We build wafer-handling tools whose clean enclosures are kept above room pressure by two mains blowers. We need a fan filter unit controller: a box that feeds both blowers and holds the overpressure while doors open and the filter clogs.

1. Volume is 600 a year. This is a mid-priced product: cost matters, after safety and steady pressure.
2. Supply is 208 to 240 V, 50 or 60 Hz, through an IEC 60320 C14 inlet. The blowers are single-phase, draw up to 1.8 A each and slow down on reduced voltage. Their cables end in three-way Universal MATE-N-LOK plugs, 6.35 mm pitch.
3. Overpressure is set between 2 and 20 Pa, by screwdriver or by the host. The enclosure's hose has a 4 mm bore. The host's nine-pin D-sub cable carries RS-485 and an isolated 24 V alarm.
4. A fault in one blower must not stop the other or the alarm. The main fuse is changed from outside.
5. All connections are on one end. Limits are 260 mm wide, 320 mm long and 100 mm high without plugs, and 2 kg, because one fitter holds it overhead.
6. It hangs from open frames by its top or either side. Top: eight M4 screws in two rows 233 mm apart, 46 and 96 mm either side of the centre line. Side: four M6 screws on 233 x 48.5 mm, the upper pair 22 mm below the top. M4 screws reach up to 10 mm in, M6 screws 10 to 15 mm; neither may touch anything inside.
7. It works in cleanroom air of 20 to 35 °C, is wiped with alcohol and must shed no particles. IP20 is enough, but no vent may be wider than 3 mm or lead straight to live metal.
8. Earth pin to any metal panel: at most 0.1 ohm, also with the case open for service.
9. We have sheet-metal, machining, electronics and wiring shops, and regular suppliers of castings, mouldings, extrusions, plating, coating and printed films.

---

**What the blowers and the frame ask for**

Two blowers at 1.8 A make 3.6 A. I size each channel for 2 A, so the box passes 2 x 2 A x 230 V = 920 W. Only the losses stay inside, which I estimate at 8 W.

The mechanical loads are small. At the 2 kg limit, hung by one side, the weight of 20 N acts about 115 mm from the frame. That is 2.3 N·m over screw rows 48.5 mm apart, or about 24 N on each upper screw. The screw pattern sets the size more than strength does: 233 mm between rows and 192 mm across the outer screws lead to a case 230 mm wide, 278 mm long and 90 mm high.

**Slowing the blowers within 2 kg**

A variable transformer for each blower would give a clean sine wave. At 1.8 A and 240 V each is a 430 VA unit, and a pair breaks the mass limit by itself. Switching the blowers on and off is light, but the pressure would swing with every cycle. I choose phase control: one triac for each blower, fired later in each half-cycle for less speed.

A differential sensor compares enclosure and room, and a microcontroller trims the firing. Each channel has its own T2.5 A fuse behind the common T5 A, so a shorted blower should drop out alone. An 8 VA transformer, fed before the channel fuses, supplies the logic and keeps the alarm alive.

**A folded frame under a folded cover**

A deep tray with a flat lid needs fewer bends. However, fitting and wiring would then happen down inside four walls, and the lid alone would carry the top screws. I split the case the other way. The chassis is a floor with two end walls, open at the sides for assembly. The cover is an inverted U that brings both the top and the side mounting threads.

Both are 1.5 mm aluminium 5052-H32. Together they have about 0.21 m² of sheet: 0.21 x 0.0015 x 2,680 = 0.84 kg. In 1 mm steel the same sheets weigh 1.65 kg, which with about 0.85 kg of contents exceeds 2 kg.

At 600 a year, turret punching and a press brake do the work without press dies. They ask for webs wider than the sheet, reliefs at the corners and holes clear of the bends. The cover's slots are 2.3 mm wide at 4.6 mm pitch, which leaves 2.3 mm webs. The chassis is 226.2 mm wide in a 227 mm cover, so four powder coats and the scatter of the folds have 0.8 mm to share.

The mounting threads have closed ends. The M4 nuts are threaded to 11 mm below the top face and the M6 rivet nuts to 16.5 mm inside the side face, both deeper than the frame's screws reach. They stick into the case, so the chassis's rear top flange is notched to let them pass when the cover is lowered.

**Heat without a fan**

A fan inside would wear and shed particles. I use convection: 44 slots low in each side let air in, and four rows of 42 slots let it out through the top.

The triacs lose about 2 W each. Bolting them to the chassis would use a large free radiator, but it would tie their legs to a coated wall and leave the soldering until the board is in the case. A separate heat sink lets the power stage be built and tested on the bench. It is a sawn 50 mm length of 6063 extrusion, 83 mm wide, with nine fins 22 mm deep. About 0.027 m² at 6 W/m²K gives 6 K/W, so 4 W raises it about 25 K. In 35 °C air that is 60 °C, plus the warming of the air in the case.

The sink stands on the edge of the power board with its fins under the front vents. Two hexagon spacers clamp the board to it and carry that edge on the floor; five standoffs hold the rest of the board.

**Live metal away from the slots**

The nearest triac leg lies 9 mm behind the edge of the front slots. At the rear, the inlet and fuse terminals and the mains leads do lie under the vents. Leaving out the slots above them would cost about half of the rear outlet area. I hang a flat aluminium baffle 10 mm below the cover instead, and it also gives the mains leads a place to be tied. Under the power board, 0.5 mm polycarbonate covers the floor in case of a long solder tail or a stray strand.

On the board itself, the opto-triacs' own pins would leave only 1.9 mm of bare board between mains conductors, where 2.5 mm is usual for 250 V. The unused pin midway between them is therefore cut off before soldering, and its hole and 1.6 mm pad are left out, which makes 1.9 + 1.6 = 3.5 mm.

**One wall for every connection**

Mains parts take the left of the wall seen from inside, and signals the right. The control board's edge is 13.5 mm to the side of the nearest outlet body. The wall stands 10.5 mm back under the cover, so fuse cap, rocker and setpoint shaft are sheltered. Only the hose barbs project, by 5.5 mm.

I make the two pressure ports: turned brass, nickel plated. A moulded fitting has a parting line across the barb, which is a leak path in a circuit that measures a few pascals.

Bought parts are the filtered inlet, fuse holder, two-pole rocker, fan outlets, potentiometer, lamps, D-sub, sensor, triacs, transformer and all fasteners.

**Earth that follows the cover**

Painted joints are no reliable earth path, so earth points are masked and have toothed washers. The baffle has no such point, though mains leads are tied to it. It is left uncoated and earthed through its two plated standoffs, so their seats under the chassis's rear flange are masked too. The cover has its own strap, bolted at both ends. It has 280 mm free; lifting the cover 100 mm takes 158 mm, so the cover can be laid beside the case still connected.

**Order of assembly**

1. Press nuts, standoffs and studs into the chassis, and mounting nuts and an earth stud into the cover; set the cover's rivet nuts.
2. Lay the insulating sheet and bolt down the transformer.
3. Fit the connector wall, then the control board, lamps and potentiometer.
4. On the bench, clamp sink to board, screw the triacs to the sink and solder them last. Lower the stage in and screw it down.
5. Connect harnesses and hoses, then fit the baffle and tie the mains leads to it.
6. Bolt the strap to the cover, close it, test it and apply the labels.

**Check against the brief**

- Volume and cost: the processes suit 600 a year; not costed.
- Supply and blowers: 2 A a channel against 1.8 A; heating to be tested. At 208 V the transformer gives 9 x 208 / 230 = 8.1 V; running there, and on both 50 and 60 Hz, is to be tested. The outlet cut-outs must be checked against the supplier's drawing.
- Pressure: the scale runs to 25 Pa. Control at 2 Pa is to be tested, since that is only 1.6% of the sensor's 125 Pa span. The zero needs a yearly check. How well the pressure holds while doors open and the filter clogs is also to be tested. The ports' 4.8 mm barbs suit the hose's 4 mm bore.
- Host data and alarm: D-sub fitted; function and isolation to be tested.
- Single fault: separate fuses fitted; that they open first is to be tested. Main fuse from outside: met.
- Connections on one end: met.
- Size: met, 230 x 284 x 90 mm with the barbs, against 260 x 320 x 100 mm.
- Mass: about 1.7 kg estimated, to be weighed.
- Frame screws: met, with closed threads on the given pattern, 11 mm deep for M4 screws of up to 10 mm and 16.5 mm for M6 screws of up to 15 mm.
- Temperature: to be tested at 35 °C.
- Particles and wiping: nothing moves in normal running; to be tested.
- Vents: width met, 2.3 mm against 3 mm. No bare live metal lies straight below the top slots; what the side slots reach on the power board, and IP20 as a whole, are to be tested. The left side slots start 23 mm up and the triac legs end about 20 mm up, so a slightly slanting line can reach them: unless parts on the board hide them, a screen must be added before release.
- Earth: to be tested at every panel, the baffle included. The strap adds 0.31 m x 21 mΩ/m = 7 mΩ, and a baffle standoff about 0.2 µΩ·m x 10 mm / 15.8 mm² = 0.13 mΩ.

Some weak spots remain, and one of them I don't accept as it stands. The mounting threads are in the cover, so the unit comes off the frame before it is opened. Whoever undoes the cover screws overhead all the same gets the chassis on the head: catches must hold it in the cover until they are released by hand. That need is missed. Without the cover's 0.5 kg, they have 1.7 - 0.5 = 1.2 kg to carry, or about 12 N. I still have to work out where they grip, how they give way when the cover is lowered, and how a hand reaches them without an opening wider than 3 mm. Their strength is then to be tested. A closed plate against the top would shut the outlet vents. On the power board, the current transformers' footprint must be checked against the part ordered.

I haven't yet put the catches into the model below, and I won't release it without them.

design.py (build123d, millimetres) builds the pieces and their assembly, and ends with product, the parts list, where each made piece names the folder of its shop programs. Its other words: bodies: what moves as one, the first standing still; joins: how the copies of a body hold; joints: a tree, each at 0 in the pose drawn; holds_by: the pair that keeps a setting, or hand, or load; order: each copy with the way it comes from, and how far; show: about six seconds of the product at work; set: formed after fitting; comes_out: pulls right out; yearly: how many are made in a year; spec: the ratings, loads, sizes and flows of such a product; harnesses: wires and cables with their ends, holds and runs, cut to length. Part 1 of 2:

FILE: design.py
"""Fan filter unit controller: holds an enclosure's pressure by phase control of two 230 V fans."""
from build123d import *

SIDES = (-1, 1)
UP, DOWN = (Align.CENTER, Align.CENTER, Align.MIN), (Align.CENTER, Align.CENTER, Align.MAX)

# Case
WIDTH, LENGTH, HEIGHT = 230, 278, 90
T, BEND_R = 1.5, 1.5
FOLD = T + BEND_R
FRONT_Y = -LENGTH / 2 + 0.5
BACK_Y = LENGTH / 2 - 10.5  # the connector wall stands back under the cover
CHASSIS_W, CHASSIS_H = WIDTH - 2 * T - 0.8, HEIGHT - T  # room for four coats and the folds' scatter
WALL_W, WALL_FOOT_W, WALL_FOOT_H, EAR_H, EAR_R = 225, 223, 3.5, 87, 2.5
FLANGE_W, RELIEF_Z = 214, 84
TOP_FLANGE, SIDE_FLANGE, RELIEF_X, NOTCH_W, NOTCH_D = 16, 13, 108.5, 12, 10
SLOT_W, SLOT_PITCH = 2.3, 4.6
TOP_SLOT, TOP_SLOTS, TOP_ROWS = 15, 42, (-94, -74, 74, 94)
SIDE_SLOT, SIDE_SLOTS, SIDE_ROW_Z = 20, 44, 33
LABEL, LABEL_AT, LABEL_R, FILM = (87, 47), (-55, 31), 1.5, 0.1
TRIANGLE_SIDE, TRIANGLE_AT = 37, (14, 44)

# Fastenings: thread, shank (the hole in the sheet), body and height of the clinch nuts
CLINCH_M3, CLINCH_M4 = (3, 4.2, 6.3, 1.5), (4, 5.4, 7.9, 2)
HEAD_D, HEAD_HOLE, M3_CLEAR, STUD_D, WASHER_T, LUG_T = 6, 4, 3.4, 4, 0.5, 0.8
BUSH_HEAD, BUSH_D = 11, 9
BUSH_L, BUSH_BULB, BLIND_NUT_L, BLIND_END = 18, 11.5, 11, 1.5  # closed ends keep mounting screws off what is inside
SPACER_AF, SPACER_L, SPACER_THREAD, M3_MOUTH = 5.5, 8, 5.5, 3.8
SCREW_YS = (FRONT_Y + 10, BACK_Y - 10)
TOP_SCREWS = [(s * 75.5, y) for y in SCREW_YS for s in SIDES]
SIDE_SCREWS = [(y, 8) for y in SCREW_YS]
MOUNT_Y, MOUNT_XS = 116.5, (-96, -46, 46, 96)
TOP_MOUNTS = [(x, s * MOUNT_Y) for s in SIDES for x in MOUNT_XS]
SIDE_MOUNTS = [(s * MOUNT_Y, z) for s in SIDES for z in (19.5, 68)]
NOTCHES = [(x, BACK_Y - TOP_FLANGE) for x in (-FLANGE_W / 2, *MOUNT_XS, FLANGE_W / 2)]
EARTH_STUDS = [(-42, 60), (0, 60), (-21, 60), (-95, -102)]  # inlet, fan 1, fan 2, cover strap
COVER_STUD = (-104, 53)

# Tie bridges in the floor: length, width, height, and each one's place and turn
BRIDGE_L, BRIDGE_W, BRIDGE_H = 20, 4, 3.5
BRIDGES = {"Primary": (66, -14, 90), "Secondary": (94, 0, 90), "Cover strap": (-55, -102, 0)}

# Baffle between the rear vents and the mains terminals; the mains leads are tied up under it
BAFFLE, BAFFLE_AT, BAFFLE_NOTCH, BAFFLE_HOLE = (110, 72), (MOUNT_XS[1], 89), (10, 16), 9
BAFFLE_SCREWS = [(BAFFLE_AT[0] + s * 38, SCREW_YS[1]) for s in SIDES]
BAFFLE_CORNERS = [(BAFFLE_AT[0] + s * BAFFLE[0] / 2, BAFFLE_AT[1] + BAFFLE[1] / 2) for s in SIDES]
TIES, TIE_SLOT, TIE_SPAN = {"Switched mains": (-69, 60), "Fan 1": (-2, 60), "Fan 2": (-25, 60)}, (4.4, 3.4), 8
TIE_SLOTS = [(x + s * TIE_SPAN / 2, y) for x, y in TIES.values() for s in SIDES]

# Connector wall: x and z of each part, and its cut-out
TAB_W, TAB_L = 6.3, 8  # flat tabs of IEC 61210
BEZEL, GRIP = 2, T + 0.15  # snaps close behind the wall and its two coats
INLET_AT, INLET_CUT, INLET_SCREWS = (-78, 24), (28.5, 20.5), 40
INLET_TABS = {"L": (9, 4), "N": (-9, 4), "PE": (0, -5)}
INLET_FLANGE, INLET_DEPTH = 3, 30
FUSE_AT, FUSE_HOLE, FUSE_FLAT, FUSE_DEPTH = (-85, 58), 12.4, 5.6, 28
FUSE_TABS = {"in": (3, 0), "out": (-3, 0)}
SWITCH_AT, SWITCH_CUT, SWITCH_DEPTH, ROCK = (-57, 58), (22.4, 30.4), 18, 24
SWITCH_TABS = {"L in": (5.5, -7), "N in": (-5.5, -7), "L": (5.5, 7), "N": (-5.5, 7)}
OUTLETS_AT, OUTLET_CUT, OUTLET_DEPTH, OUTLET_PITCH = [(-2, 54), (-25, 54)], (9.4, 26.4), 20, 6.35
OUTLET_NOSE, OUTLET_MOUTH, EARTH_LEAD = (9, 22, 8), (7, 19.6, 13), 2.5
POT_AT, POT_HOLE, POT_PEG, PEG_HOLE, POT_TURN, POT_DEPTH = (38, 60), 10.4, 10, 3.2, 270, 12
POT_TAGS, POT_SHAFT = [(x, -8) for x in (-5, 0, 5)], 10
TICKS, TICK = PolarLocations(12, 11, 90 - POT_TURN / 2, POT_TURN, endpoint=True).locations, (3, 0.6)
LAMPS_AT, LAMP_HOLE, LAMP_LEADS, LAMP_DEPTH = [(30, 34), (46, 34)], 8.2, 2.5, 5
PORTS_AT, PORT_HOLE = [(70, 64), (90, 64)], 8.4
DSUB_CUT, JACK_SLOT, DSUB_SCREWS, DSUB_RISE, D_ANGLE, D_R = (20.5, 11), (M3_CLEAR + 1, M3_CLEAR), 25, 6.3, 80, 2.5

# Pressure port: barbs for hose of 4 mm bore, M8 x 1 bulkhead thread
PORT_AF, PORT_HEX, PORT_D, PORT_PITCH, PORT_SHANK, PORT_RUNOUT, PORT_BORE = 12, 6, 8, 1, 9, 2, 2.2
BARB_L, BARB_CONE, BARB_D, BARB_TIP, STEM_D, PORT_WASHER_T = 10, 4, 4.8, 3.8, 4, 0.8

# Boards, in their own coordinates
PCB_T, PCB_HOLE, STANDOFF_D, STANDOFF_H = 1.6, 3.7, 5.4, 10
POWER, POWER_AT = (113, 155), Pos(47, -69, STANDOFF_H) * Rot(0, 0, 90)  # its live metal lies between the top's vents, 9 clear of them
POWER_HOLES = [(x, y) for x in (20, 97) for y in (5, 150)] + [(97, 69)]
TRIACS, TRIAC_PITCH = [(15, 45), (15, 95)], 5.475
TRIAC_BACK, TRIAC_TAB, TRIAC_HOLE_Z, LEG_H, LEG_CRANK = 5.9, 1.5, 24, 8, 3
CONTROL = (90, 80)
CONTROL_AT = Pos(16, BACK_Y - T - 0.5 - CONTROL[1], STANDOFF_H)
CONTROL_HOLES = [(x, y) for x in (5, 85) for y in (5, 60)]
SENSOR_AT, SENSOR_SCREWS, SENSOR_NOZZLES, SENSOR_BARB, SENSOR_H = (64, 31), 24, 12.6, 5.2, 25
SENSOR_PINS = [(2 * i - 3, -7.5) for i in range(4)]
DSUB_AT = (64, CONTROL[1] + 0.5)
DSUB_PINS = [(2.77 * (i - 2), -10.94) for i in range(5)] + [(2.77 * (i - 1.5), -8.1) for i in range(4)]
DSUB_LOCKS = [(s * DSUB_SCREWS / 2, -9.52) for s in SIDES]
INSULATOR_T, INSULATOR_RIM, INSULATOR_HOLE, INSULATOR_R = 0.5, 1, 7, 3

# Heat sink of about 6 K/W for the triacs' 4 W: it stands on the power board's edge, its fins under the front vents,
# and two spacers clamp the board to it and carry it on the floor; transformer
SINK_BASE, SINK_H, FINS, FIN_PITCH, FIN_H, FIN_ROOT, FIN_TIP = 6, 50, 9, 10, 22, 3, 1.8
SINK_FEET, SINK_THREAD, SINK_DRILL = [(-3.5, s * 37) for s in SIDES], 8, 11
TRIAC_SPAN = TRIACS[1][1] - TRIACS[0][1]
SINK_ON_BOARD = Pos(*TRIACS[0]) * Pos(-TRIAC_BACK, TRIAC_SPAN / 2, PCB_T)
SINK_AT = POWER_AT * SINK_ON_BOARD
TRANSFORMER_AT, TRANSFORMER_FEET, FOOT_T, COIL_L, COIL_W = (80, -58), 60, 1, 38, 32
LEAD_X, LEAD_Z, LEAD_PITCH = 14, 12, 4


def on_wall(at, out=0):
    """A place on the connector wall's outer face, z pointing outward."""
    return Plane((at[0], BACK_Y + out, at[1]), x_dir=(-1, 0, 0), z_dir=(0, 1, 0)).location


def on_top(points):
    return [Pos(x, y, HEIGHT) for x, y in points]


def on_sides(points, sides=SIDES):
    return [Pos(s * WIDTH / 2, y, z) * Rot(0, s * 90, 0) for s in sides for y, z in points]


def behind(places, depth):
    """The same places further in, z pointing inward."""
    return [p * Pos(0, 0, -depth) * Rot(180, 0, 0) for p in places]


def point(place, *xyz):
    return tuple((place * Pos(*xyz)).position)


COVER_SCREWS = on_top(TOP_SCREWS) + on_sides(SIDE_SCREWS)
STANDOFFS = [point(at, *p)[:2] for at, holes in ((CONTROL_AT, CONTROL_HOLES), (POWER_AT, POWER_HOLES)) for p in holes]
SINK_SCREWS, SINK_HOLES = ([point(at, *p)[:2] for p in SINK_FEET] for at in (SINK_AT, SINK_ON_BOARD))
TRANSFORMER_STUDS = [(TRANSFORMER_AT[0], TRANSFORMER_AT[1] + s * TRANSFORMER_FEET / 2) for s in SIDES]
INLET_NUTS = [(INLET_AT[0] + s * INLET_SCREWS / 2, INLET_AT[1]) for s in SIDES]
DSUB, SENSOR = CONTROL_AT * Pos(*DSUB_AT, PCB_T), CONTROL_AT * Pos(*SENSOR_AT, PCB_T)
DATA_AT = point(DSUB, 0, 0, DSUB_RISE)[::2]
JACKSCREWS = [(DATA_AT[0] + s * DSUB_SCREWS / 2, DATA_AT[1]) for s in SIDES]
WALL_HOLES = {CLINCH_M3[1]: INLET_NUTS, POT_HOLE: [POT_AT], PEG_HOLE: [(POT_AT[0], POT_AT[1] - POT_PEG)],
              LAMP_HOLE: LAMPS_AT, PORT_HOLE: PORTS_AT}


# Made pieces

def make_cover():
    with BuildPart() as cover:
        with BuildSketch(Plane.XZ):
            RectangleRounded(WIDTH, 2 * HEIGHT, FOLD)
            offset(amount=-T, mode=Mode.SUBTRACT)
        extrude(amount=LENGTH / 2, both=True)
        split(bisect_by=Plane.XY)
        with BuildSketch(Plane.XY.offset(HEIGHT)):
            with Locations([(0, y) for y in TOP_ROWS]), GridLocations(SLOT_PITCH, 0, TOP_SLOTS, 1):
                SlotOverall(TOP_SLOT, SLOT_W, rotation=90)
            with Locations(TOP_MOUNTS):
                Circle(CLINCH_M4[1] / 2)
        extrude(amount=-T, mode=Mode.SUBTRACT)
        with BuildSketch(Plane.YZ):  # the far side repeats the near one
            with Locations((0, SIDE_ROW_Z)), GridLocations(SLOT_PITCH, 0, SIDE_SLOTS, 1):
                SlotOverall(SIDE_SLOT, SLOT_W, rotation=90)
        extrude(amount=WIDTH, both=True, mode=Mode.SUBTRACT)
        with Locations(COVER_SCREWS):
            CounterSinkHole(HEAD_HOLE / 2, HEAD_D / 2, T, 90)
        with Locations(on_sides(SIDE_MOUNTS)):
            CounterSinkHole(BUSH_D / 2, BUSH_HEAD / 2, T, 90)
        with Locations(on_sides([COVER_STUD], [-1])):
            Hole(STUD_D / 2, T)
    return cover.part


def make_chassis():
    span, middle = BACK_Y - FRONT_Y, (BACK_Y + FRONT_Y) / 2
    with BuildPart() as chassis:
        with BuildSketch(Plane.YZ):  # floor, end walls and top flanges
            with Locations((middle, CHASSIS_H / 2)):
                RectangleRounded(span, CHASSIS_H, FOLD)
            offset(amount=-T, mode=Mode.SUBTRACT)
            with Locations((middle, CHASSIS_H)):
                Rectangle(span - 2 * TOP_FLANGE, 2 * FOLD, mode=Mode.SUBTRACT)
        extrude(amount=WALL_FOOT_W / 2, both=True)
        with BuildSketch(Plane.XZ):
            Rectangle(WALL_W, RELIEF_Z, align=UP[1:])
            Rectangle(FLANGE_W, CHASSIS_H, align=UP[1:])
        extrude(amount=LENGTH, both=True, mode=Mode.INTERSECT)
        with BuildSketch(Plane.XZ.offset(-FRONT_Y - T), Plane.XZ.offset(-BACK_Y)) as ears:
            with Locations((0, WALL_FOOT_H)):
                Rectangle(WALL_W, EAR_H - WALL_FOOT_H, align=UP[1:])
            fillet(ears.vertices().group_by(Axis.Y)[-1], EAR_R)
            Rectangle(FLANGE_W, 2 * HEIGHT, mode=Mode.SUBTRACT)
        extrude(amount=T)
        with BuildSketch(Plane.XZ), Locations((0, RELIEF_Z + SIDE_SLOT / 2)), GridLocations(FLANGE_W + SLOT_W, 0, 2, 1):
            SlotOverall(SIDE_SLOT, SLOT_W, rotation=90)  # bend reliefs
        extrude(amount=LENGTH, both=True, mode=Mode.SUBTRACT)
        with Locations((0, middle)):  # the floor gives way to a channel with the side flanges
            Box(WIDTH, span - 2 * FOLD, 2 * T, mode=Mode.SUBTRACT)
        with BuildSketch(Plane.XZ.offset(-middle)):
            with Locations((0, SIDE_FLANGE)):
                RectangleRounded(CHASSIS_W, 2 * SIDE_FLANGE, FOLD)
            offset(amount=-T, mode=Mode.SUBTRACT)
            Rectangle(WIDTH, 2 * SIDE_FLANGE, mode=Mode.INTERSECT)
        extrude(amount=span / 2 - FOLD, both=True)
        with BuildSketch(), Locations((0, middle)), GridLocations(2 * RELIEF_X + SIDE_SLOT, span - 2 * FOLD - T, 2, 2):
            SlotOverall(SIDE_SLOT, T)
        extrude(amount=SIDE_FLANGE, mode=Mode.SUBTRACT)
        with Locations((0, 0, CHASSIS_H)), Locations(NOTCHES):
            Box(NOTCH_W, 2 * NOTCH_D, 2 * T, mode=Mode.SUBTRACT)  # the cover's mounting nuts and bushes pass here
        with Locations(COVER_SCREWS):
            Hole(CLINCH_M3[1] / 2, 3 * T)
        with Locations(STANDOFFS):  # holes in the floor
            Hole(STANDOFF_D / 2, T)
        with Locations(EARTH_STUDS + TRANSFORMER_STUDS):
            Hole(STUD_D / 2, T)
        with Locations(behind([Pos(*p) for p in SINK_SCREWS], 0) + [Pos(*p, CHASSIS_H) for p in BAFFLE_SCREWS]):
            CounterSinkHole(HEAD_HOLE / 2, HEAD_D / 2, T, 90)
        for z, mode in ((T, Mode.ADD), (0, Mode.SUBTRACT)):  # tie bridges
            with BuildSketch(*[Pos(x, y, z) * Rot(0, 0, turn) * Rot(90, 0, 0) for x, y, turn in BRIDGES.values()]):
                Trapezoid(BRIDGE_L, BRIDGE_H, 45, align=UP[1:])
            extrude(amount=BRIDGE_W / 2, both=True, mode=mode)
        with BuildSketch(Plane.XZ.offset(-BACK_Y)) as cuts:  # connector wall
            with Locations(DATA_AT):
                Trapezoid(*DSUB_CUT, D_ANGLE, rotation=180)
            fillet(cuts.vertices(), D_R)
            with Locations(JACKSCREWS):
                SlotOverall(*JACK_SLOT, rotation=90)
            with Locations(FUSE_AT):
                Circle(FUSE_HOLE / 2)
                with Locations((0, FUSE_FLAT)):
                    Rectangle(FUSE_HOLE, T, align=UP[1:], mode=Mode.SUBTRACT)
            for size, places in ((INLET_CUT, [INLET_AT]), (SWITCH_CUT, [SWITCH_AT]), (OUTLET_CUT, OUTLETS_AT)):
                with Locations(places):
                    Rectangle(*size)
            for d, places in WALL_HOLES.items():
                with Locations(places):
                    Circle(d / 2)
        extrude(amount=T, mode=Mode.SUBTRACT)
        with BuildSketch(on_wall(POT_AT)):  # setpoint scale, 0 to 25 Pa
            with Locations(TICKS):
                Rectangle(*TICK)
        extrude(amount=-0.2, mode=Mode.SUBTRACT)
    return chassis.part


def make_baffle():
    with BuildPart() as baffle:
        with BuildSketch():
            with Locations(BAFFLE_AT):
                Rectangle(*BAFFLE)
            with Locations(BAFFLE_CORNERS):  # room for the cover's mounting nuts and bushes
                Rectangle(*[2 * n for n in BAFFLE_NOTCH], mode=Mode.SUBTRACT)
            with Locations((BAFFLE_AT[0], MOUNT_Y)):
                Circle(BAFFLE_HOLE / 2, mode=Mode.SUBTRACT)
            with Locations(BAFFLE_SCREWS):
                Circle(STANDOFF_D / 2, mode=Mode.SUBTRACT)
            with Locations(TIE_SLOTS):
                SlotOverall(*TIE_SLOT, rotation=90, mode=Mode.SUBTRACT)
        extrude(amount=T)
    return baffle.part


def make_heat_sink():
    with BuildPart() as sink:
        with BuildSketch() as section:
            Rectangle(SINK_BASE, (FINS - 1) * FIN_PITCH + FIN_ROOT, align=(Align.MAX, Align.CENTER))
            with Locations((-SINK_BASE, 0)), GridLocations(0, FIN_PITCH, 1, FINS):
                Polygon((0, -FIN_ROOT / 2), (0, FIN_ROOT / 2), (-FIN_H, FIN_TIP / 2), (-FIN_H, -FIN_TIP / 2), align=None)
            tips, roots, corners = section.vertices().group_by(Axis.X)
            fillet(tips + roots.sort_by(Axis.Y)[1:-1] + corners, 0.8)
        extrude(amount=SINK_H)
        with Locations(behind(map(Location, SINK_FEET), 0)):  # M3
            CounterSinkHole(1.5, HEAD_HOLE / 2, SINK_THREAD, 90)
            Hole(1.25, SINK_DRILL)
        with Locations([Pos(0, s * TRIAC_SPAN / 2, TRIAC_HOLE_Z) * Rot(0, 90, 0) for s in SIDES]):
            Hole(1.5, SINK_BASE)
    return sink.part


def make_port():
    with BuildPart() as port:
        with BuildSketch():
            RegularPolygon(PORT_AF / 2, 6, major_radius=False)
        extrude(amount=PORT_HEX)
        Cylinder(PORT_D / 2, PORT_SHANK, align=DOWN)
        chamfer(port.edges().sort_by(Axis.Z)[0], 0.7 * PORT_PITCH)
        with Locations(Pos(0, 0, PORT_HEX), *behind([Pos()], PORT_SHANK)):
            Cylinder(STEM_D / 2, BARB_L - BARB_CONE, align=UP)
            with Locations((0, 0, BARB_L)):
                Cone(BARB_D / 2, BARB_TIP / 2, BARB_CONE, align=DOWN)
        Hole(PORT_BORE / 2)
    return port.part


def make_power_board():
    with BuildPart() as board:
        Box(*POWER, PCB_T, align=Align.MIN)
        with Locations(POWER_HOLES + SINK_HOLES):
            Hole(PCB_HOLE / 2)
        with Locations(TRIACS), GridLocations(0, TRIAC_PITCH, 1, 3):
            Hole(0.75)
    return board.part


def make_control_board():
    with BuildPart() as board:
        Box(*CONTROL, PCB_T, align=Align.MIN)
        with Locations(CONTROL_HOLES):
            Hole(PCB_HOLE / 2)
        with Locations(SENSOR_AT), GridLocations(SENSOR_SCREWS, 0, 2, 1):
            Hole(1.25)
        for at, pins, d in ((SENSOR_AT, SENSOR_PINS, 0.8), (DSUB_AT, DSUB_PINS, 1), (DSUB_AT, DSUB_LOCKS, 3.2)):
            with Locations(at), Locations(pins):
                Hole(d / 2)
    return board.part


def make_insulator():
    with BuildPart() as sheet:
        with BuildSketch():
            with Locations((-INSULATOR_RIM, -INSULATOR_RIM)):
                RectangleRounded(*[s + 2 * INSULATOR_RIM for s in POWER], INSULATOR_R, align=Align.MIN)
            with Locations(POWER_HOLES + SINK_HOLES):
                Circle(INSULATOR_HOLE / 2, mode=Mode.SUBTRACT)
        extrude(amount=INSULATOR_T)
    return sheet.part


def make_warning_label():
    with BuildPart() as label:
        with BuildSketch():
            RectangleRounded(*LABEL, LABEL_R)
        extrude(amount=FILM)
    return label.part


def make_voltage_label():
    with BuildPart() as label:
        with BuildSketch() as outline:
            RegularPolygon(TRIANGLE_SIDE / 3 ** 0.5, 3, rotation=-90)
            fillet(outline.vertices(), LABEL_R)
        extrude(amount=FILM)
    return label.part


# Bought fasteners, without their knurls, teeth, waves and sunk clinch heads

def make_screw(d, length, head_d, head_h=0):
    """Cross-recessed: a pan head, or a countersunk one if it has no height."""
    with BuildPart() as screw:
        if head_h:
            Cylinder(head_d / 2, head_h, align=UP)
            fillet(screw.edges().sort_by(Axis.Z)[-1], head_h / 2)
        else:
            Cone(d / 2, head_d / 2, (head_d - d) / 2, align=DOWN)
        Cylinder(d / 2, length, align=DOWN)
        for plane in (Plane.XZ, Plane.YZ):
            with BuildSketch(plane), Locations((0, head_h)):
                Polygon((0.55 * d, 0), (-0.55 * d, 0), (-0.15 * d, -d / 2), (0.15 * d, -d / 2), align=None)
            extrude(amount=d / 8, both=True, mode=Mode.SUBTRACT)
    return screw.part


def make_ring(bore, outside, height):
    with BuildPart() as ring:
        Cylinder(outside / 2, height, align=UP)
        Hole(bore / 2)
    return ring.part


def make_rod(d, length):
    with BuildPart() as rod:
        Cylinder(d / 2, length, align=UP)
    return rod.part


def make_nut(d, flats, height):
    with BuildPart() as nut:
        with BuildSketch():
            RegularPolygon(flats / 2, 6, major_radius=False)
        extrude(amount=height)
        Hole(d / 2)
    return nut.part


def make_lock_nut():
    with BuildPart() as nut:
        add(make_nut(STUD_D, 7, 3.2))
        add(make_ring(STUD_D, 6.6, 5))
        chamfer(nut.faces().sort_by(Axis.Z)[-1].outer_wire().edges(), 0.5)
    return nut.part


def make_clinch_nut(d, shank, body, height):
    with BuildPart() as nut:
        Cylinder(body / 2, height, align=UP)
        Cylinder(shank / 2, 0.9, align=DOWN)
        Hole(d / 2)
    return nut.part


def make_mounting_nut():
    d, shank = CLINCH_M4[:2]
    with BuildPart() as nut:
        add(make_clinch_nut(*CLINCH_M4))
        Cylinder(shank / 2, BLIND_NUT_L, align=UP)
        Cylinder(d / 2, BLIND_NUT_L - BLIND_END, align=UP, mode=Mode.SUBTRACT)
    return nut.part


def make_mounting_bush():
    with BuildPart() as bush:
        Cone(BUSH_D / 2, BUSH_HEAD / 2, (BUSH_HEAD - BUSH_D) / 2, align=DOWN)
        Cylinder(BUSH_D / 2 - 0.05, BUSH_L, align=DOWN)
        with Locations((0, 0, -T)):
            Cylinder(BUSH_BULB / 2, 1.5, align=DOWN)
        Hole(3, BUSH_L - BLIND_END)
    return bush.part


def make_jackscrew():  # 4-40 UNC
    with BuildPart() as screw:
        add(make_nut(2.85, 4.75, 4.8))
        Cylinder(2.85 / 2, 1, align=UP)
        Cylinder(2.85 / 2, 6, align=DOWN)
    return screw.part


def make_spacer():  # M3, female below and male above
    with BuildPart() as spacer:
        add(make_nut(3, SPACER_AF, SPACER_L))
        with Locations((0, 0, SPACER_THREAD)):
            Cylinder(1.5, 2 * SPACER_L - SPACER_THREAD, align=UP)
        with Locations(behind([Pos()], 0)):
            CounterSinkHole(1.5, M3_MOUTH / 2, SPACER_THREAD, 90)
    return spacer.part


def make_standoff():  # M3
    with BuildPart() as standoff:
        Cylinder(STANDOFF_D / 2, STANDOFF_H, align=UP)
        with Locations((0, 0, STANDOFF_H)):
            CounterSinkHole(1.5, M3_MOUTH / 2, STANDOFF_H, 90)
    return standoff.part


# Bought units

def make_inlet():  # IEC 60320 C14, earth pin down
    with BuildPart() as inlet:
        with BuildSketch():
            RectangleRounded(50, 23, 6)
        extrude(amount=INLET_FLANGE)
        Box(28, 20, INLET_DEPTH, align=DOWN)
        with Locations((0, 0, INLET_FLANGE)), GridLocations(INLET_SCREWS, 0, 2, 1):
            CounterSinkHole(M3_CLEAR / 2, HEAD_D / 2, INLET_FLANGE, 90)
        with BuildSketch(Plane.XY.offset(INLET_FLANGE)) as mouth:
            Rectangle(24.5, 16.5)
            chamfer(mouth.vertices().group_by(Axis.Y)[0], 4.5)
        extrude(amount=-17, mode=Mode.SUBTRACT)
        for x, y, length in ((-7, 2, 12), (7, 2, 12), (0, -2, 15)):
            with Locations((x, y, INLET_FLANGE - 17)):
                Box(2, 4, length, align=UP)
        with Locations([(*p, -INLET_DEPTH) for p in INLET_TABS.values()]):
            Box(LUG_T, TAB_W, TAB_L, align=DOWN)
    return inlet.part


def make_fuse_holder():  # for an IEC 60127 fuse, 5 x 20
    with BuildPart() as holder:
        Cylinder(6, 12, align=DOWN)
        split(bisect_by=Plane.XZ.offset(0.2 - FUSE_FLAT))
        Cylinder(5, FUSE_DEPTH, align=DOWN)
        Cylinder(7.5, 3, align=UP)
        with Locations((0, 0, 3)):
            CounterBoreHole(2.7, 4, 7, 22)
        with Locations([(*p, -FUSE_DEPTH) for p in FUSE_TABS.values()]):
            Box(LUG_T, TAB_W, TAB_L, align=DOWN)
    return holder.part


def make_fuse_cap():
    with BuildPart() as cap:
        Cylinder(6.5, 6, align=UP)
        Cylinder(4, 6, align=DOWN)
        with Locations((0, 0, -2)):
            Cylinder(2.6, 4, align=DOWN, mode=Mode.SUBTRACT)
        with Locations((0, 0, 6)):
            Box(9, 1.2, 3, mode=Mode.SUBTRACT)
    return cap.part


def snap_in_body(cut, depth):
    # A bezel outside the wall and a catch at each end inside it; one of the catch's steps is drawn
    width, height = cut[0] - 0.4, cut[1] - 0.4
    with BuildPart() as body:
        Box(width + 3, height + 3, BEZEL, align=UP)
        Box(width, height, depth, align=DOWN)
        with BuildSketch(Plane.YZ):
            Polygon((height / 2 + 0.8, -GRIP), (-height / 2 - 0.8, -GRIP), (-height / 2, -8), (height / 2, -8), align=None)
        extrude(amount=width / 4, both=True)
        with Locations((0, 0, -4.5)), GridLocations(0, height - 3, 1, 2):
            Box(width, 1, 9, mode=Mode.SUBTRACT)
    return body.part


def make_switch_body():
    with BuildPart() as body:
        add(snap_in_body(SWITCH_CUT, SWITCH_DEPTH))
        Box(19, 24, 14, mode=Mode.SUBTRACT)
        Cylinder(1.1, 21, rotation=(0, 90, 0), mode=Mode.SUBTRACT)
        with Locations([(*p, -SWITCH_DEPTH) for p in SWITCH_TABS.values()]):
            Box(LUG_T, TAB_W, TAB_L, align=DOWN)
    return body.part


def make_rocker():
    with BuildPart() as rocker:
        with BuildSketch(Plane.YZ):
            Polygon((-11, -2), (11, -2), (10, 6), (0, 4.5), (-10, 6), align=None)
        extrude(amount=9.3, both=True)
        Cylinder(1, 20.6, rotation=(0, 90, 0))
    return rocker.part


def make_fan_outlet():  # takes a three-way Universal MATE-N-LOK plug; the earth, lowest, makes first and breaks last
    width, height, reach = OUTLET_NOSE
    with BuildPart() as outlet:
        add(snap_in_body(OUTLET_CUT, OUTLET_DEPTH))
        with Locations((0, 0, reach)):
            Box(width, height, reach - BEZEL, align=DOWN)
        with BuildSketch(Plane.YZ), Locations((0, reach - 1.5)):  # ramps that the plug's latches hook behind
            Trapezoid(height + 2, 3, 70)
        extrude(amount=2, both=True)
        with BuildSketch(Plane.XY.offset(reach)) as mouth:
            Rectangle(*OUTLET_MOUTH[:2])
            chamfer(mouth.vertices().group_by(Axis.Y)[0], 1.5)
            with GridLocations(0, OUTLET_PITCH, 1, 3):
                Circle(1.4, mode=Mode.SUBTRACT)
                Circle(1.05)
        extrude(amount=-OUTLET_MOUTH[2], mode=Mode.SUBTRACT)
        with Locations((0, 0, reach), (0, OUTLET_PITCH, reach)):
            Hole(1.5, EARTH_LEAD)
    return outlet.part


def make_pot_body():
    with BuildPart() as body:
        Cylinder(11.5, POT_DEPTH, align=DOWN)
        Cylinder(5, 8, align=UP)
        Cylinder(3.05, 8, align=UP, mode=Mode.SUBTRACT)
        with Locations((0, -POT_PEG)):
            Cylinder(1.35, 1.2, align=UP)
        with Locations([(*p, -POT_DEPTH) for p in POT_TAGS]):
            Box(2, 0.5, 4, align=DOWN)
    return body.part


def make_pot_shaft():  # 6 mm, ending under the cover's overhang; a screwdriver slot, whose open end is the pointer
    with BuildPart() as shaft:
        Cylinder(3, POT_SHAFT, align=UP)
        with Locations((0, 1, POT_SHAFT)):
            Box(1, 6, 1.5, align=DOWN, mode=Mode.SUBTRACT)
    return shaft.part


def make_lamp():
    with BuildPart() as lamp:
        Cylinder(2.5, 8.6, align=UP)
        fillet(lamp.edges().sort_by(Axis.Z)[-1], 2.4)
        Cylinder(2.9, 1, align=UP)
        with GridLocations(LAMP_LEADS, 0, 2, 1):
            Box(0.5, 0.5, 4, align=DOWN)
    return lamp.part


def make_lamp_clip():
    """Two legs catch behind the wall; the lamp's flange snaps into their groove and keeps them spread."""
    with BuildPart() as clip:
        Cylinder(4.75, 1, align=UP)
        Cylinder(3.9, GRIP, align=DOWN)
        with Locations((0, 0, -GRIP)):
            Cone(3.8, 4.55, LAMP_DEPTH + 1.5 - GRIP, align=DOWN)
        Hole(2.55)
        with Locations((0, 0, -LAMP_DEPTH)):
            Cylinder(2.95, 1, align=UP, mode=Mode.SUBTRACT)
            Cone(3, 2.55, 1.5, align=DOWN, mode=Mode.SUBTRACT)
        Box(10, 2, 7, align=DOWN, mode=Mode.SUBTRACT)
    return clip.part


def make_data_socket():  # nine-way D-sub, IEC 60807-3
    with BuildPart() as socket:
        with BuildSketch(Plane.XZ) as shell:
            with Locations((0, DSUB_RISE)):
                Trapezoid(17.2, 7.9, D_ANGLE, rotation=180)
            fillet(shell.vertices(), D_R)
            with Locations([(x, DSUB_RISE + DSUB_LOCKS[0][1] - y) for x, y in DSUB_PINS]):
                Circle(0.55, mode=Mode.SUBTRACT)
        extrude(amount=-6.1)
        Box(30.8, 12.7, 2 * DSUB_RISE, align=(Align.CENTER, Align.MAX, Align.MIN))
        with Locations([Pos(s * DSUB_SCREWS / 2, 0, DSUB_RISE) * Rot(-90, 0, 0) for s in SIDES]):
            Hole(2.85 / 2, 6)
        for pins, d in ((DSUB_PINS, 0.8), (DSUB_LOCKS, 3.1)):
            with Locations(pins):
                Cylinder(d / 2, 3, align=DOWN)
    return socket.part


def make_pressure_sensor():
    with BuildPart() as sensor:
        Box(29, 18, SENSOR_H - BARB_L, align=UP)
        with GridLocations(SENSOR_SCREWS, 0, 2, 1):
            Hole(0.85, 6)
        with Locations((0, 0, SENSOR_H)), GridLocations(SENSOR_NOZZLES, 0, 2, 1):
            Cylinder(BARB_TIP / 2, BARB_L, align=DOWN)
            Cone(SENSOR_BARB / 2, BARB_TIP / 2, BARB_CONE, align=DOWN)
            Hole(1, BARB_L)
        with Locations(SENSOR_PINS):
            Cylinder(0.3, 3, align=DOWN)
    return sensor.part


def make_triac():  # TO-218 with an insulated tab; the cranked legs give with heat and keep their pads 4 off the sink
    leg = [(0, -3), (0, 2), (-LEG_CRANK, 2 + LEG_CRANK), (-LEG_CRANK, LEG_H)]
    with BuildPart() as triac:
        with Locations((-TRIAC_BACK, 0, LEG_H)):
            Box(4.5, 15.2, 12.2, align=(Align.MIN, Align.CENTER, Align.MIN))
            Box(TRIAC_TAB, 15.2, 20.5, align=(Align.MIN, Align.CENTER, Align.MIN))
        with BuildSketch(*[Plane.XZ.offset(i * TRIAC_PITCH) for i in (-1, 0, 1)]):
            Polygon(*[(x + 0.3, z) for x, z in leg], *[(x - 0.3, z) for x, z in leg[::-1]], align=None)
        extrude(amount=1.25 / 2, both=True)
        with Locations(Pos(0, 0, TRIAC_HOLE_Z) * Rot(0, 90, 0)):
            Hole(2)
    return triac.part


def make_transformer():  # EI 48 in a foot frame; its leads are anchored under the coils' wrapping
    with BuildPart() as transformer:
        with BuildSketch():
            RectangleRounded(18, 72, 3)
            with GridLocations(0, TRANSFORMER_FEET, 1, 2):
                Circle(2.4, mode=Mode.SUBTRACT)
        extrude(amount=FOOT_T)
        Box(18, 48, 42, align=UP)
        with BuildSketch(Plane.YZ), Locations((0, 21)):
            RectangleRounded(COIL_W, COIL_W, 5)
        extrude(amount=COIL_L / 2, both=True)
    return transformer.part

INLET, FUSE, SWITCH, POT = on_wall(INLET_AT), on_wall(FUSE_AT), on_wall(SWITCH_AT), on_wall(POT_AT, -T)
LAMPS = [on_wall(p, -LAMP_DEPTH) for p in LAMPS_AT]
BOND = behind(on_sides([COVER_STUD], [-1]), 0)[0]
TRANSFORMER, BAFFLE_Z = Pos(*TRANSFORMER_AT, T), CHASSIS_H - T - STANDOFF_H

if __name__ == "__main__":
    cover_screw, flat_screw = make_screw(3, 6, HEAD_D), make_screw(3, 8, HEAD_D)
    clinch_nut, stud, spring_washer = make_clinch_nut(*CLINCH_M3), make_rod(STUD_D, 10), make_ring(3.2, 7, WASHER_T)
    mounting_nut, bush, port, lamp = make_mounting_nut(), make_mounting_bush(), make_port(), make_lamp()
    pan_screw, sensor_screw = make_screw(3, 8, 5.6, 2.4), make_screw(2.2, 6.5, 4.2, 1.8)
    flange_nuts = behind(on_top(TOP_SCREWS), 2 * T) + behind(on_sides(SIDE_SCREWS), (WIDTH - CHASSIS_W) / 2 + T)
    earth_studs, foot_studs = [Pos(*p) for p in EARTH_STUDS] + [BOND], [Pos(*p) for p in TRANSFORMER_STUDS]
    washer, nut = make_ring(4.3, 8, WASHER_T), make_lock_nut()  # an earth lead's ring lies between them
    seats = [SINK_AT * Pos(0, s * TRIAC_SPAN / 2, TRIAC_HOLE_Z) * Rot(0, 90, 0) for s in SIDES]
    assembly = Compound(children=[
        Pos() * make_chassis(),  # Chassis-1
        Pos() * make_cover(),  # Cover-1
        Pos(*LABEL_AT, HEIGHT) * make_warning_label(),  # Warning label-1
        Pos(*TRIANGLE_AT, HEIGHT) * make_voltage_label(),  # Voltage label-1
        *[p * mounting_nut for p in behind(on_top(TOP_MOUNTS), T)],  # Mounting nut
        *[p * bush for p in on_sides(SIDE_MOUNTS)],  # Mounting bush
        *[p * clinch_nut for p in flange_nuts + behind(map(on_wall, INLET_NUTS), T)],  # Clinch nut
        *[p * cover_screw for p in COVER_SCREWS],  # Cover screw
        Pos(0, 0, BAFFLE_Z) * make_baffle(),  # Baffle-1
        *[Pos(*p, CHASSIS_H) * cover_screw for p in BAFFLE_SCREWS],  # Baffle screw
        *[Pos(*p) * make_standoff() for p in STANDOFFS + [(*p, BAFFLE_Z) for p in BAFFLE_SCREWS]],  # Standoff
        *[p * stud for p in foot_studs + earth_studs],  # Stud
        *[p * Pos(0, 0, T + FOOT_T) * washer for p in foot_studs],  # Toothed washer
        *[p * Pos(0, 0, T) * washer for p in earth_studs],  # Toothed washer
        *[p * Pos(0, 0, T + FOOT_T + WASHER_T) * nut for p in foot_studs],  # Nut
        *[p * Pos(0, 0, T + WASHER_T + LUG_T) * nut for p in earth_studs],  # Earth nut
        INLET * make_inlet(),  # Mains inlet-1
        *[on_wall(p, INLET_FLANGE) * flat_screw for p in INLET_NUTS],  # Inlet screw
        FUSE * make_fuse_holder(),  # Fuse holder-1
        behind([FUSE], T)[0] * make_nut(12, 18, 6),  # Holder nut-1
        on_wall(FUSE_AT, 3) * make_fuse_cap(),  # Fuse cap-1
        on_wall(FUSE_AT, -19) * make_rod(5.2, 20),  # Fuse-1
        SWITCH * make_switch_body(),  # Mains switch-1
        SWITCH * Rot(ROCK / 2, 0, 0) * make_rocker(),  # Rocker-1
        *[on_wall(p) * make_fan_outlet() for p in OUTLETS_AT],  # Fan outlet
        POT * make_pot_body(),  # Potentiometer-1
        POT * make_pot_shaft(),  # Potentiometer shaft-1
        on_wall(POT_AT) * make_nut(10, 16, 5),  # Potentiometer nut-1
        *[on_wall(p) * make_lamp_clip() for p in LAMPS_AT],  # Panel clip
        LAMPS[0] * lamp,  # Power lamp-1
        LAMPS[1] * lamp,  # Alarm lamp-1
        *[on_wall(p) * port for p in PORTS_AT],  # Pressure port
        *[p * make_ring(8.4, 15, PORT_WASHER_T) for p in behind(map(on_wall, PORTS_AT), T)],  # Port washer
        *[p * make_nut(PORT_D, 13, 4) for p in behind(map(on_wall, PORTS_AT), T + PORT_WASHER_T)],  # Port nut
        CONTROL_AT * make_control_board(),  # Control board-1
        DSUB * make_data_socket(),  # Data socket-1
        *[on_wall(p) * Rot(0, 0, 90) * make_jackscrew() for p in JACKSCREWS],  # Jackscrew
        SENSOR * make_pressure_sensor(),  # Pressure sensor-1
        *[p * sensor_screw for p in behind([SENSOR * Pos(s * SENSOR_SCREWS / 2, 0) for s in SIDES], PCB_T)],  # Sensor screw
        POWER_AT * Pos(0, 0, T - STANDOFF_H) * make_insulator(),  # Insulating sheet-1
        POWER_AT * make_power_board(),  # Power board-1
        *[Pos(*p, STANDOFF_H + PCB_T) * spring_washer for p in STANDOFFS],  # Spring washer
        *[Pos(*p, STANDOFF_H + PCB_T + WASHER_T) * pan_screw for p in STANDOFFS],  # Board screw
        SINK_AT * make_heat_sink(),  # Heat sink-1
        *[Pos(*p, T) * make_spacer() for p in SINK_SCREWS],  # Sink spacer
        *[Pos(*p, T + SPACER_L) * spring_washer for p in SINK_SCREWS],  # Spring washer
        *[p * cover_screw for p in behind([Pos(*p) for p in SINK_SCREWS], 0)],  # Sink screw
        *[POWER_AT * Pos(*p, PCB_T) * make_triac() for p in TRIACS],  # Triac
        *[p * Pos(0, 0, TRIAC_TAB) * spring_washer for p in seats],  # Spring washer
        *[p * Pos(0, 0, TRIAC_TAB + WASHER_T) * pan_screw for p in seats],  # Triac screw
        TRANSFORMER * make_transformer(),  # Transformer-1
    ])


def copies(name, first, last):
    return [f"{name}-{i}" for i in range(first, last + 1)]


def put(names, way, travel=25):
    return {"put": [names] if isinstance(names, str) else names, "from": way, "travel": travel}


def made(folder, material, finish, **more):
    return {"folder": folder, "material": material, "finish": finish, **more}


def bought(name, material, finish, grams, *threads):
    return {"bought": name, "material": material, "finish": finish, "grams": grams, "threads": threads}


def countersunk(length):
    return bought(f"countersunk cross-recess screw M3x{length}, JIS B 1111, with locking patch", "stainless steel 304", "stainless steel", 0.5,
                  thread(True, 3, 0.5, -1.5, -length))


def thread(male, d, pitch, z0, z1):
    return {"male": male, "d": d, "pitch": pitch, "from": [0, 0, z0], "to": [0, 0, z1]}


ABOVE, BELOW, OUTSIDE, INSIDE, LEFT, RIGHT = (0, 0, 1), (0, 0, -1), (0, 1, 0), (0, -1, 0), (-1, 0, 0), (1, 0, 0)
PAINT, BLACK = "#a87406 paint", "black plastic"  # the paint is a powder coat
HOLDER = "panel fuse holder for 5 x 20, screw cap, 250 V 10 A"
ROCKER = "snap-in rocker switch, two-pole, 250 V 16 A"
POTENTIOMETER = "panel potentiometer 10k linear, 6 mm slotted shaft, 270 degrees"


# Wiring

def end(copy, by, pins, out=INSIDE):
    at = [sum(v) / len(pins) for v in zip(*pins.values())]
    return {"on": copy, "by": by, "at": at, "out": out, "pins": pins}


def spades(copy, *names):  # fully insulated receptacles, which cover the tabs
    place, tabs, depth = {"Mains inlet-1": (INLET, INLET_TABS, INLET_DEPTH), "Fuse holder-1": (FUSE, FUSE_TABS, FUSE_DEPTH),
                          "Mains switch-1": (SWITCH, SWITCH_TABS, SWITCH_DEPTH)}[copy]
    return end(copy, "spade 6.3", {str(i): point(place, *tabs[n], -depth - TAB_L) for i, n in enumerate(names, 1)})


def ring(n, out):
    return end(f"Stud-{n + 2}", "ring M4", {"1": (*EARTH_STUDS[n - 1], T + WASHER_T)}, out)


def outlet(n, *ways):  # its leads end in crimped contacts that latch in the housing
    return end(f"Fan outlet-{n}", "lead", {str(i): point(on_wall(OUTLETS_AT[n - 1]), 0, w * OUTLET_PITCH, -OUTLET_DEPTH) for i, w in enumerate(ways, 1)})


def winding(side):
    pins = {str(i): point(TRANSFORMER, side * LEAD_X + s * LEAD_PITCH / 2, COIL_W / 2, LEAD_Z) for i, s in enumerate(SIDES, 1)}
    return end("Transformer-1", "lead", pins, OUTSIDE)


def plug(board, ref, **more):
    return {"board": f"{board} board-1", "ref": ref, **more}


def tie(name, bundle):
    """A cable tie under the baffle or on a bridge in the floor."""
    if name in TIES:
        return {"tie": "Baffle-1", "at": (*TIES[name], BAFFLE_Z - bundle / 2), "along": INSIDE, "after": "Baffle screw-2"}
    x, y, turn = BRIDGES[name]
    return {"tie": "Chassis-1", "at": (x, y, T + BRIDGE_H + bundle / 2), "along": point(Rot(0, 0, turn), 1, 0)}


def harness(name, a, way, b, size, amps, wires, cover=None, tied=0):
    """Pin for pin from end a to end b; way: free lengths, points and the tie; wires: net and colour; tied: the bundle's width."""
    run = ["a", *way, "b"]
    return {"name": name, "after": "Board screw-9", "ends": {"a": a, "b": b}, "holds": {"tie": tie(name, tied)} if tied else {},
            "runs": [{"via": run, "cover": cover} if cover else run],
            "wires": [[net, f"a.{i}", f"b.{i}", f"{size} {colour}", amps] for i, (net, colour) in enumerate(wires.items(), 1)]}


def hose(name, n, length):
    return {"name": name, "after": "Board screw-9", "runs": [["a", length, "b"]],
            "ends": {"a": {"on": f"Pressure port-{n}", "by": "fitting", "at": point(on_wall(PORTS_AT[n - 1]), 0, 0, -PORT_SHANK - 2), "out": INSIDE},
                     "b": {"on": "Pressure sensor-1", "by": "fitting", "at": point(SENSOR, SIDES[n - 1] * SENSOR_NOZZLES / 2, 0, SENSOR_H - BARB_L + 2), "out": ABOVE}},
            "cables": [{"kind": "silicone hose 6x4", "d": 6, "from": "a", "to": "b"}]}


MAINS, SIGNAL, PE = "AWG18 600 V", "AWG24", {"PE": "green-yellow"}
HARNESSES = [
    harness("Inlet earth", spades("Mains inlet-1", "PE"), [50], ring(1, LEFT), MAINS, 0, PE),
    harness("Inlet live", spades("Mains inlet-1", "L"), [62], spades("Fuse holder-1", "in"), MAINS, 4.1, {"L in": "brown"}),
    harness("Fused live", spades("Fuse holder-1", "out"), [56], spades("Mains switch-1", "L in"), MAINS, 4.1, {"L fused": "brown"}),
    harness("Inlet neutral", spades("Mains inlet-1", "N"), [62], spades("Mains switch-1", "N in"), MAINS, 4.1, {"N in": "blue"}),
    harness("Switched mains", spades("Mains switch-1", "L", "N"), [36, "tie", 84], plug("Power", "J1"), MAINS, 4.1,
            {"L": "brown", "N": "blue"}, "sleeve", tied=7),
    *[harness(f"Fan {n}", outlet(n, 1, 0), [54, "tie", 77], plug("Power", f"J{n + 1}", keyed="numbered label"), MAINS, 2,
              {f"FAN{n}": "black", "N": "blue"}, "sleeve", tied=7) for n in (1, 2)],
    *[harness(f"Fan {n} earth", outlet(n, -1), [68], ring(n + 1, OUTSIDE), MAINS, 0, PE) for n in (1, 2)],
    harness("Primary", winding(-1), [30, "tie", 35], plug("Power", "J4"), MAINS, 0.04, {"L": "brown", "N": "blue"}, "sleeve", tied=7),
    harness("Secondary", winding(1), [44, "tie", 82], plug("Control", "J1"), "AWG22", 0.2, {"AC1": "yellow", "AC2": "orange"}, "twisted", tied=3.5),
    harness("Board link", plug("Power", "J5"), [55], plug("Control", "J3"), SIGNAL, 0.03,
            {"MID": "red", "CT1": "orange", "FIRE1": "white", "CT2": "yellow", "FIRE2": "grey", "ZERO": "violet", "GND": "black"}),
    harness("Setpoint", end("Potentiometer-1", "solder", {str(i): point(POT, *p, -POT_DEPTH - 4) for i, p in enumerate(POT_TAGS, 1)}), [55],
            plug("Control", "J4"), SIGNAL, 0.01, {"GND": "black", "WIPER": "white", "+5V": "red"}, "twisted"),
    *[harness(f"{name} leads", end(f"{name}-1", "solder", {str(i): point(LAMPS[n], s * LAMP_LEADS / 2, 0, -4) for i, s in enumerate(SIDES, 1)}), [length],
              plug("Control", f"D{n + 7}"), SIGNAL, 0.01, {"GND": "black", f"LAMP{n + 1}": colour}, "twisted")
      for n, (name, colour, length) in enumerate((("Power lamp", "green", 50), ("Alarm lamp", "red", 68)))],
    hose("High pressure hose", 1, 64), hose("Low pressure hose", 2, 64),
    # Bolted at both ends, it stays on while the cover lies beside the case; its slack lies in the empty bay before the heat sink
    harness("Cover strap", ring(4, RIGHT), [30, "tie", 280, (25, -102, 8), (36, -113, 16), (25, -124, 25), (-90, -126, 50)],
            end("Stud-7", "ring M4", {"1": point(BOND, 0, 0, T + WASHER_T)}, INSIDE), MAINS, 0, PE, tied=3),
]

product = {
    "name": "Fan filter unit controller",
    "yearly": 600,
    "pieces": {
        "Chassis": made("chassis", "aluminium 5052-H32", PAINT),
        "Cover": made("cover", "aluminium 5052-H32", PAINT),
        "Baffle": made("baffle", "aluminium 5052-H32", "aluminium"),
        "Heat sink": made("heat_sink", "aluminium 6063-T6", "black anodised aluminium"),
        "Pressure port": made("port", "brass C360", "nickel", threads=[thread(True, PORT_D, PORT_PITCH, -PORT_RUNOUT, -PORT_SHANK)]),
        "Power board": made("power_board", "FR4", "green plastic"),
        "Control board": made("control_board", "FR4", "green plastic"),
        "Insulating sheet": made("insulator", "PC V0", BLACK),
        "Warning label": made("warning_label", "PET", "#fbfbe6 plastic"),
        "Voltage label": made("voltage_label", "PET", "#f7e04a plastic"),
        # A bought unit is listed in its main material only
        "Cover screw": countersunk(6), "Inlet screw": countersunk(8), "Sink screw": countersunk(6), "Baffle screw": countersunk(6),
        "Board screw": {"bought": "ISO7045 M3x8"},
        "Triac screw": {"bought": "ISO7045 M3x8"},
        "Sensor screw": {"bought": "TAPPING 2.2x6.5"},
        "Clinch nut": {"bought": "CLINCH M3"},
        "Stud": {"bought": "STUD M4x10"},
        "Nut": {"bought": "ISO10511 M4"},
        "Earth nut": {"bought": "ISO10511 M4"},
        "Port nut": {"bought": "ISO4035 M8x1"},
        "Spring washer": {"bought": "DIN137 M3"},
        "Holder nut": {"bought": "ISO4035 M12x1"},
        "Potentiometer nut": {"bought": "ISO4035 M10x0.75"},
        "Power lamp": {"bought": "LED 5", "finish": "green plastic"},
        "Alarm lamp": {"bought": "LED 5", "finish": "red plastic"},
        "Mounting nut": bought("self-clinching blind nut M4, for a 5.4 hole", "free-cutting steel 11SMnPb30", "zinc steel", 1.5,
                               thread(False, 4, 0.7, -0.9, BLIND_NUT_L - BLIND_END)),
        "Mounting bush": {"set": True, **bought("blind rivet nut M6, closed end, countersunk, knurled", "stainless steel 304", "stainless steel", 5,
                                                thread(False, 6, 1, -4, BLIND_END - BUSH_L))},
        "Toothed washer": bought("toothed lock washer DIN 6797 A4.3", "spring steel", "zinc steel", 0.2),
        "Port washer": bought("toothed lock washer DIN 6797 J8.4", "spring steel", "zinc steel", 0.6),
        "Standoff": bought("self-clinching standoff M3 x 10, thick wall, for a 5.4 hole", "free-cutting steel 11SMnPb30", "zinc steel", 1.3,
                           thread(False, 3, 0.5, STANDOFF_H, 0)),
        "Sink spacer": bought("hexagon spacer M3 x 8, male and female", "free-cutting steel 11SMnPb30", "zinc steel", 1.7,
                              thread(False, 3, 0.5, 0, SPACER_THREAD), thread(True, 3, 0.5, SPACER_L, 2 * SPACER_L)),
        "Jackscrew": bought("D-sub jackscrew 4-40, with locking patch", "brass C360", "nickel", 1, thread(True, 2.85, 0.635, 0, -6)),
        "Mains inlet": bought("IEC 60320 C14 inlet with line filter, 250 V 10 A", "PA6-GF30 V0", BLACK, 40),
        "Fuse holder": bought(HOLDER, "PBT-GF30 V0", BLACK, 6, thread(True, 12, 1, 0, -12), thread(False, 8, 1, 3, -4)),
        "Fuse cap": bought(HOLDER, "PBT-GF30 V0", BLACK, 2, thread(True, 8, 1, 0, -6)),
        "Fuse": bought("fuse 5 x 20, T5A H 250 V", "ceramic", "white ceramic", 1),
        "Mains switch": bought(ROCKER, "PA6 V0", BLACK, 12),
        "Rocker": bought(ROCKER, "PA6 V0", "red plastic", 2),
        "Fan outlet": bought("keyed snap-in panel socket for a latching plug, three-way, 6.35 pitch, 600 V 13 A", "PA6 V0", "white plastic", 4),
        "Potentiometer": bought(POTENTIOMETER, "zinc", "zinc steel", 14, thread(True, 10, 0.75, 0, 8)),
        "Potentiometer shaft": bought(POTENTIOMETER, "brass C360", "nickel", 2.5),
        "Panel clip": bought("snap-in panel clip, 5 mm bore", "PA6", BLACK, 0.1),
        "Data socket": bought("D-sub 9 socket, right-angle, 4-40 inserts", "PBT-GF30 V0", "nickel", 9, *[
            {"male": False, "d": 2.85, "pitch": 0.635, "from": [x, 0, DSUB_RISE], "to": [x, -6, DSUB_RISE]} for x, _ in DSUB_LOCKS]),
        "Pressure sensor": bought("differential pressure sensor 125 Pa, analogue, 5 V 0.03 W", "PBT-GF30", BLACK, 6),
        "Triac": bought("snubberless triac BTA26-800CW, insulated TO-218, 800 V, loss 2 W", "epoxy moulding compound", BLACK, 4.5),
        "Transformer": bought("safety transformer EI 48, 230 V to 9 V, 8 VA, with thermal fuse and leads", "electrical steel M400-50A", "zinc steel", 300),
    },
    "bodies": {"case": ["Chassis-1"], "rocker": ["Rocker-1"], "shaft": ["Potentiometer shaft-1"], "fuse cap": ["Fuse cap-1", "Fuse-1"]},
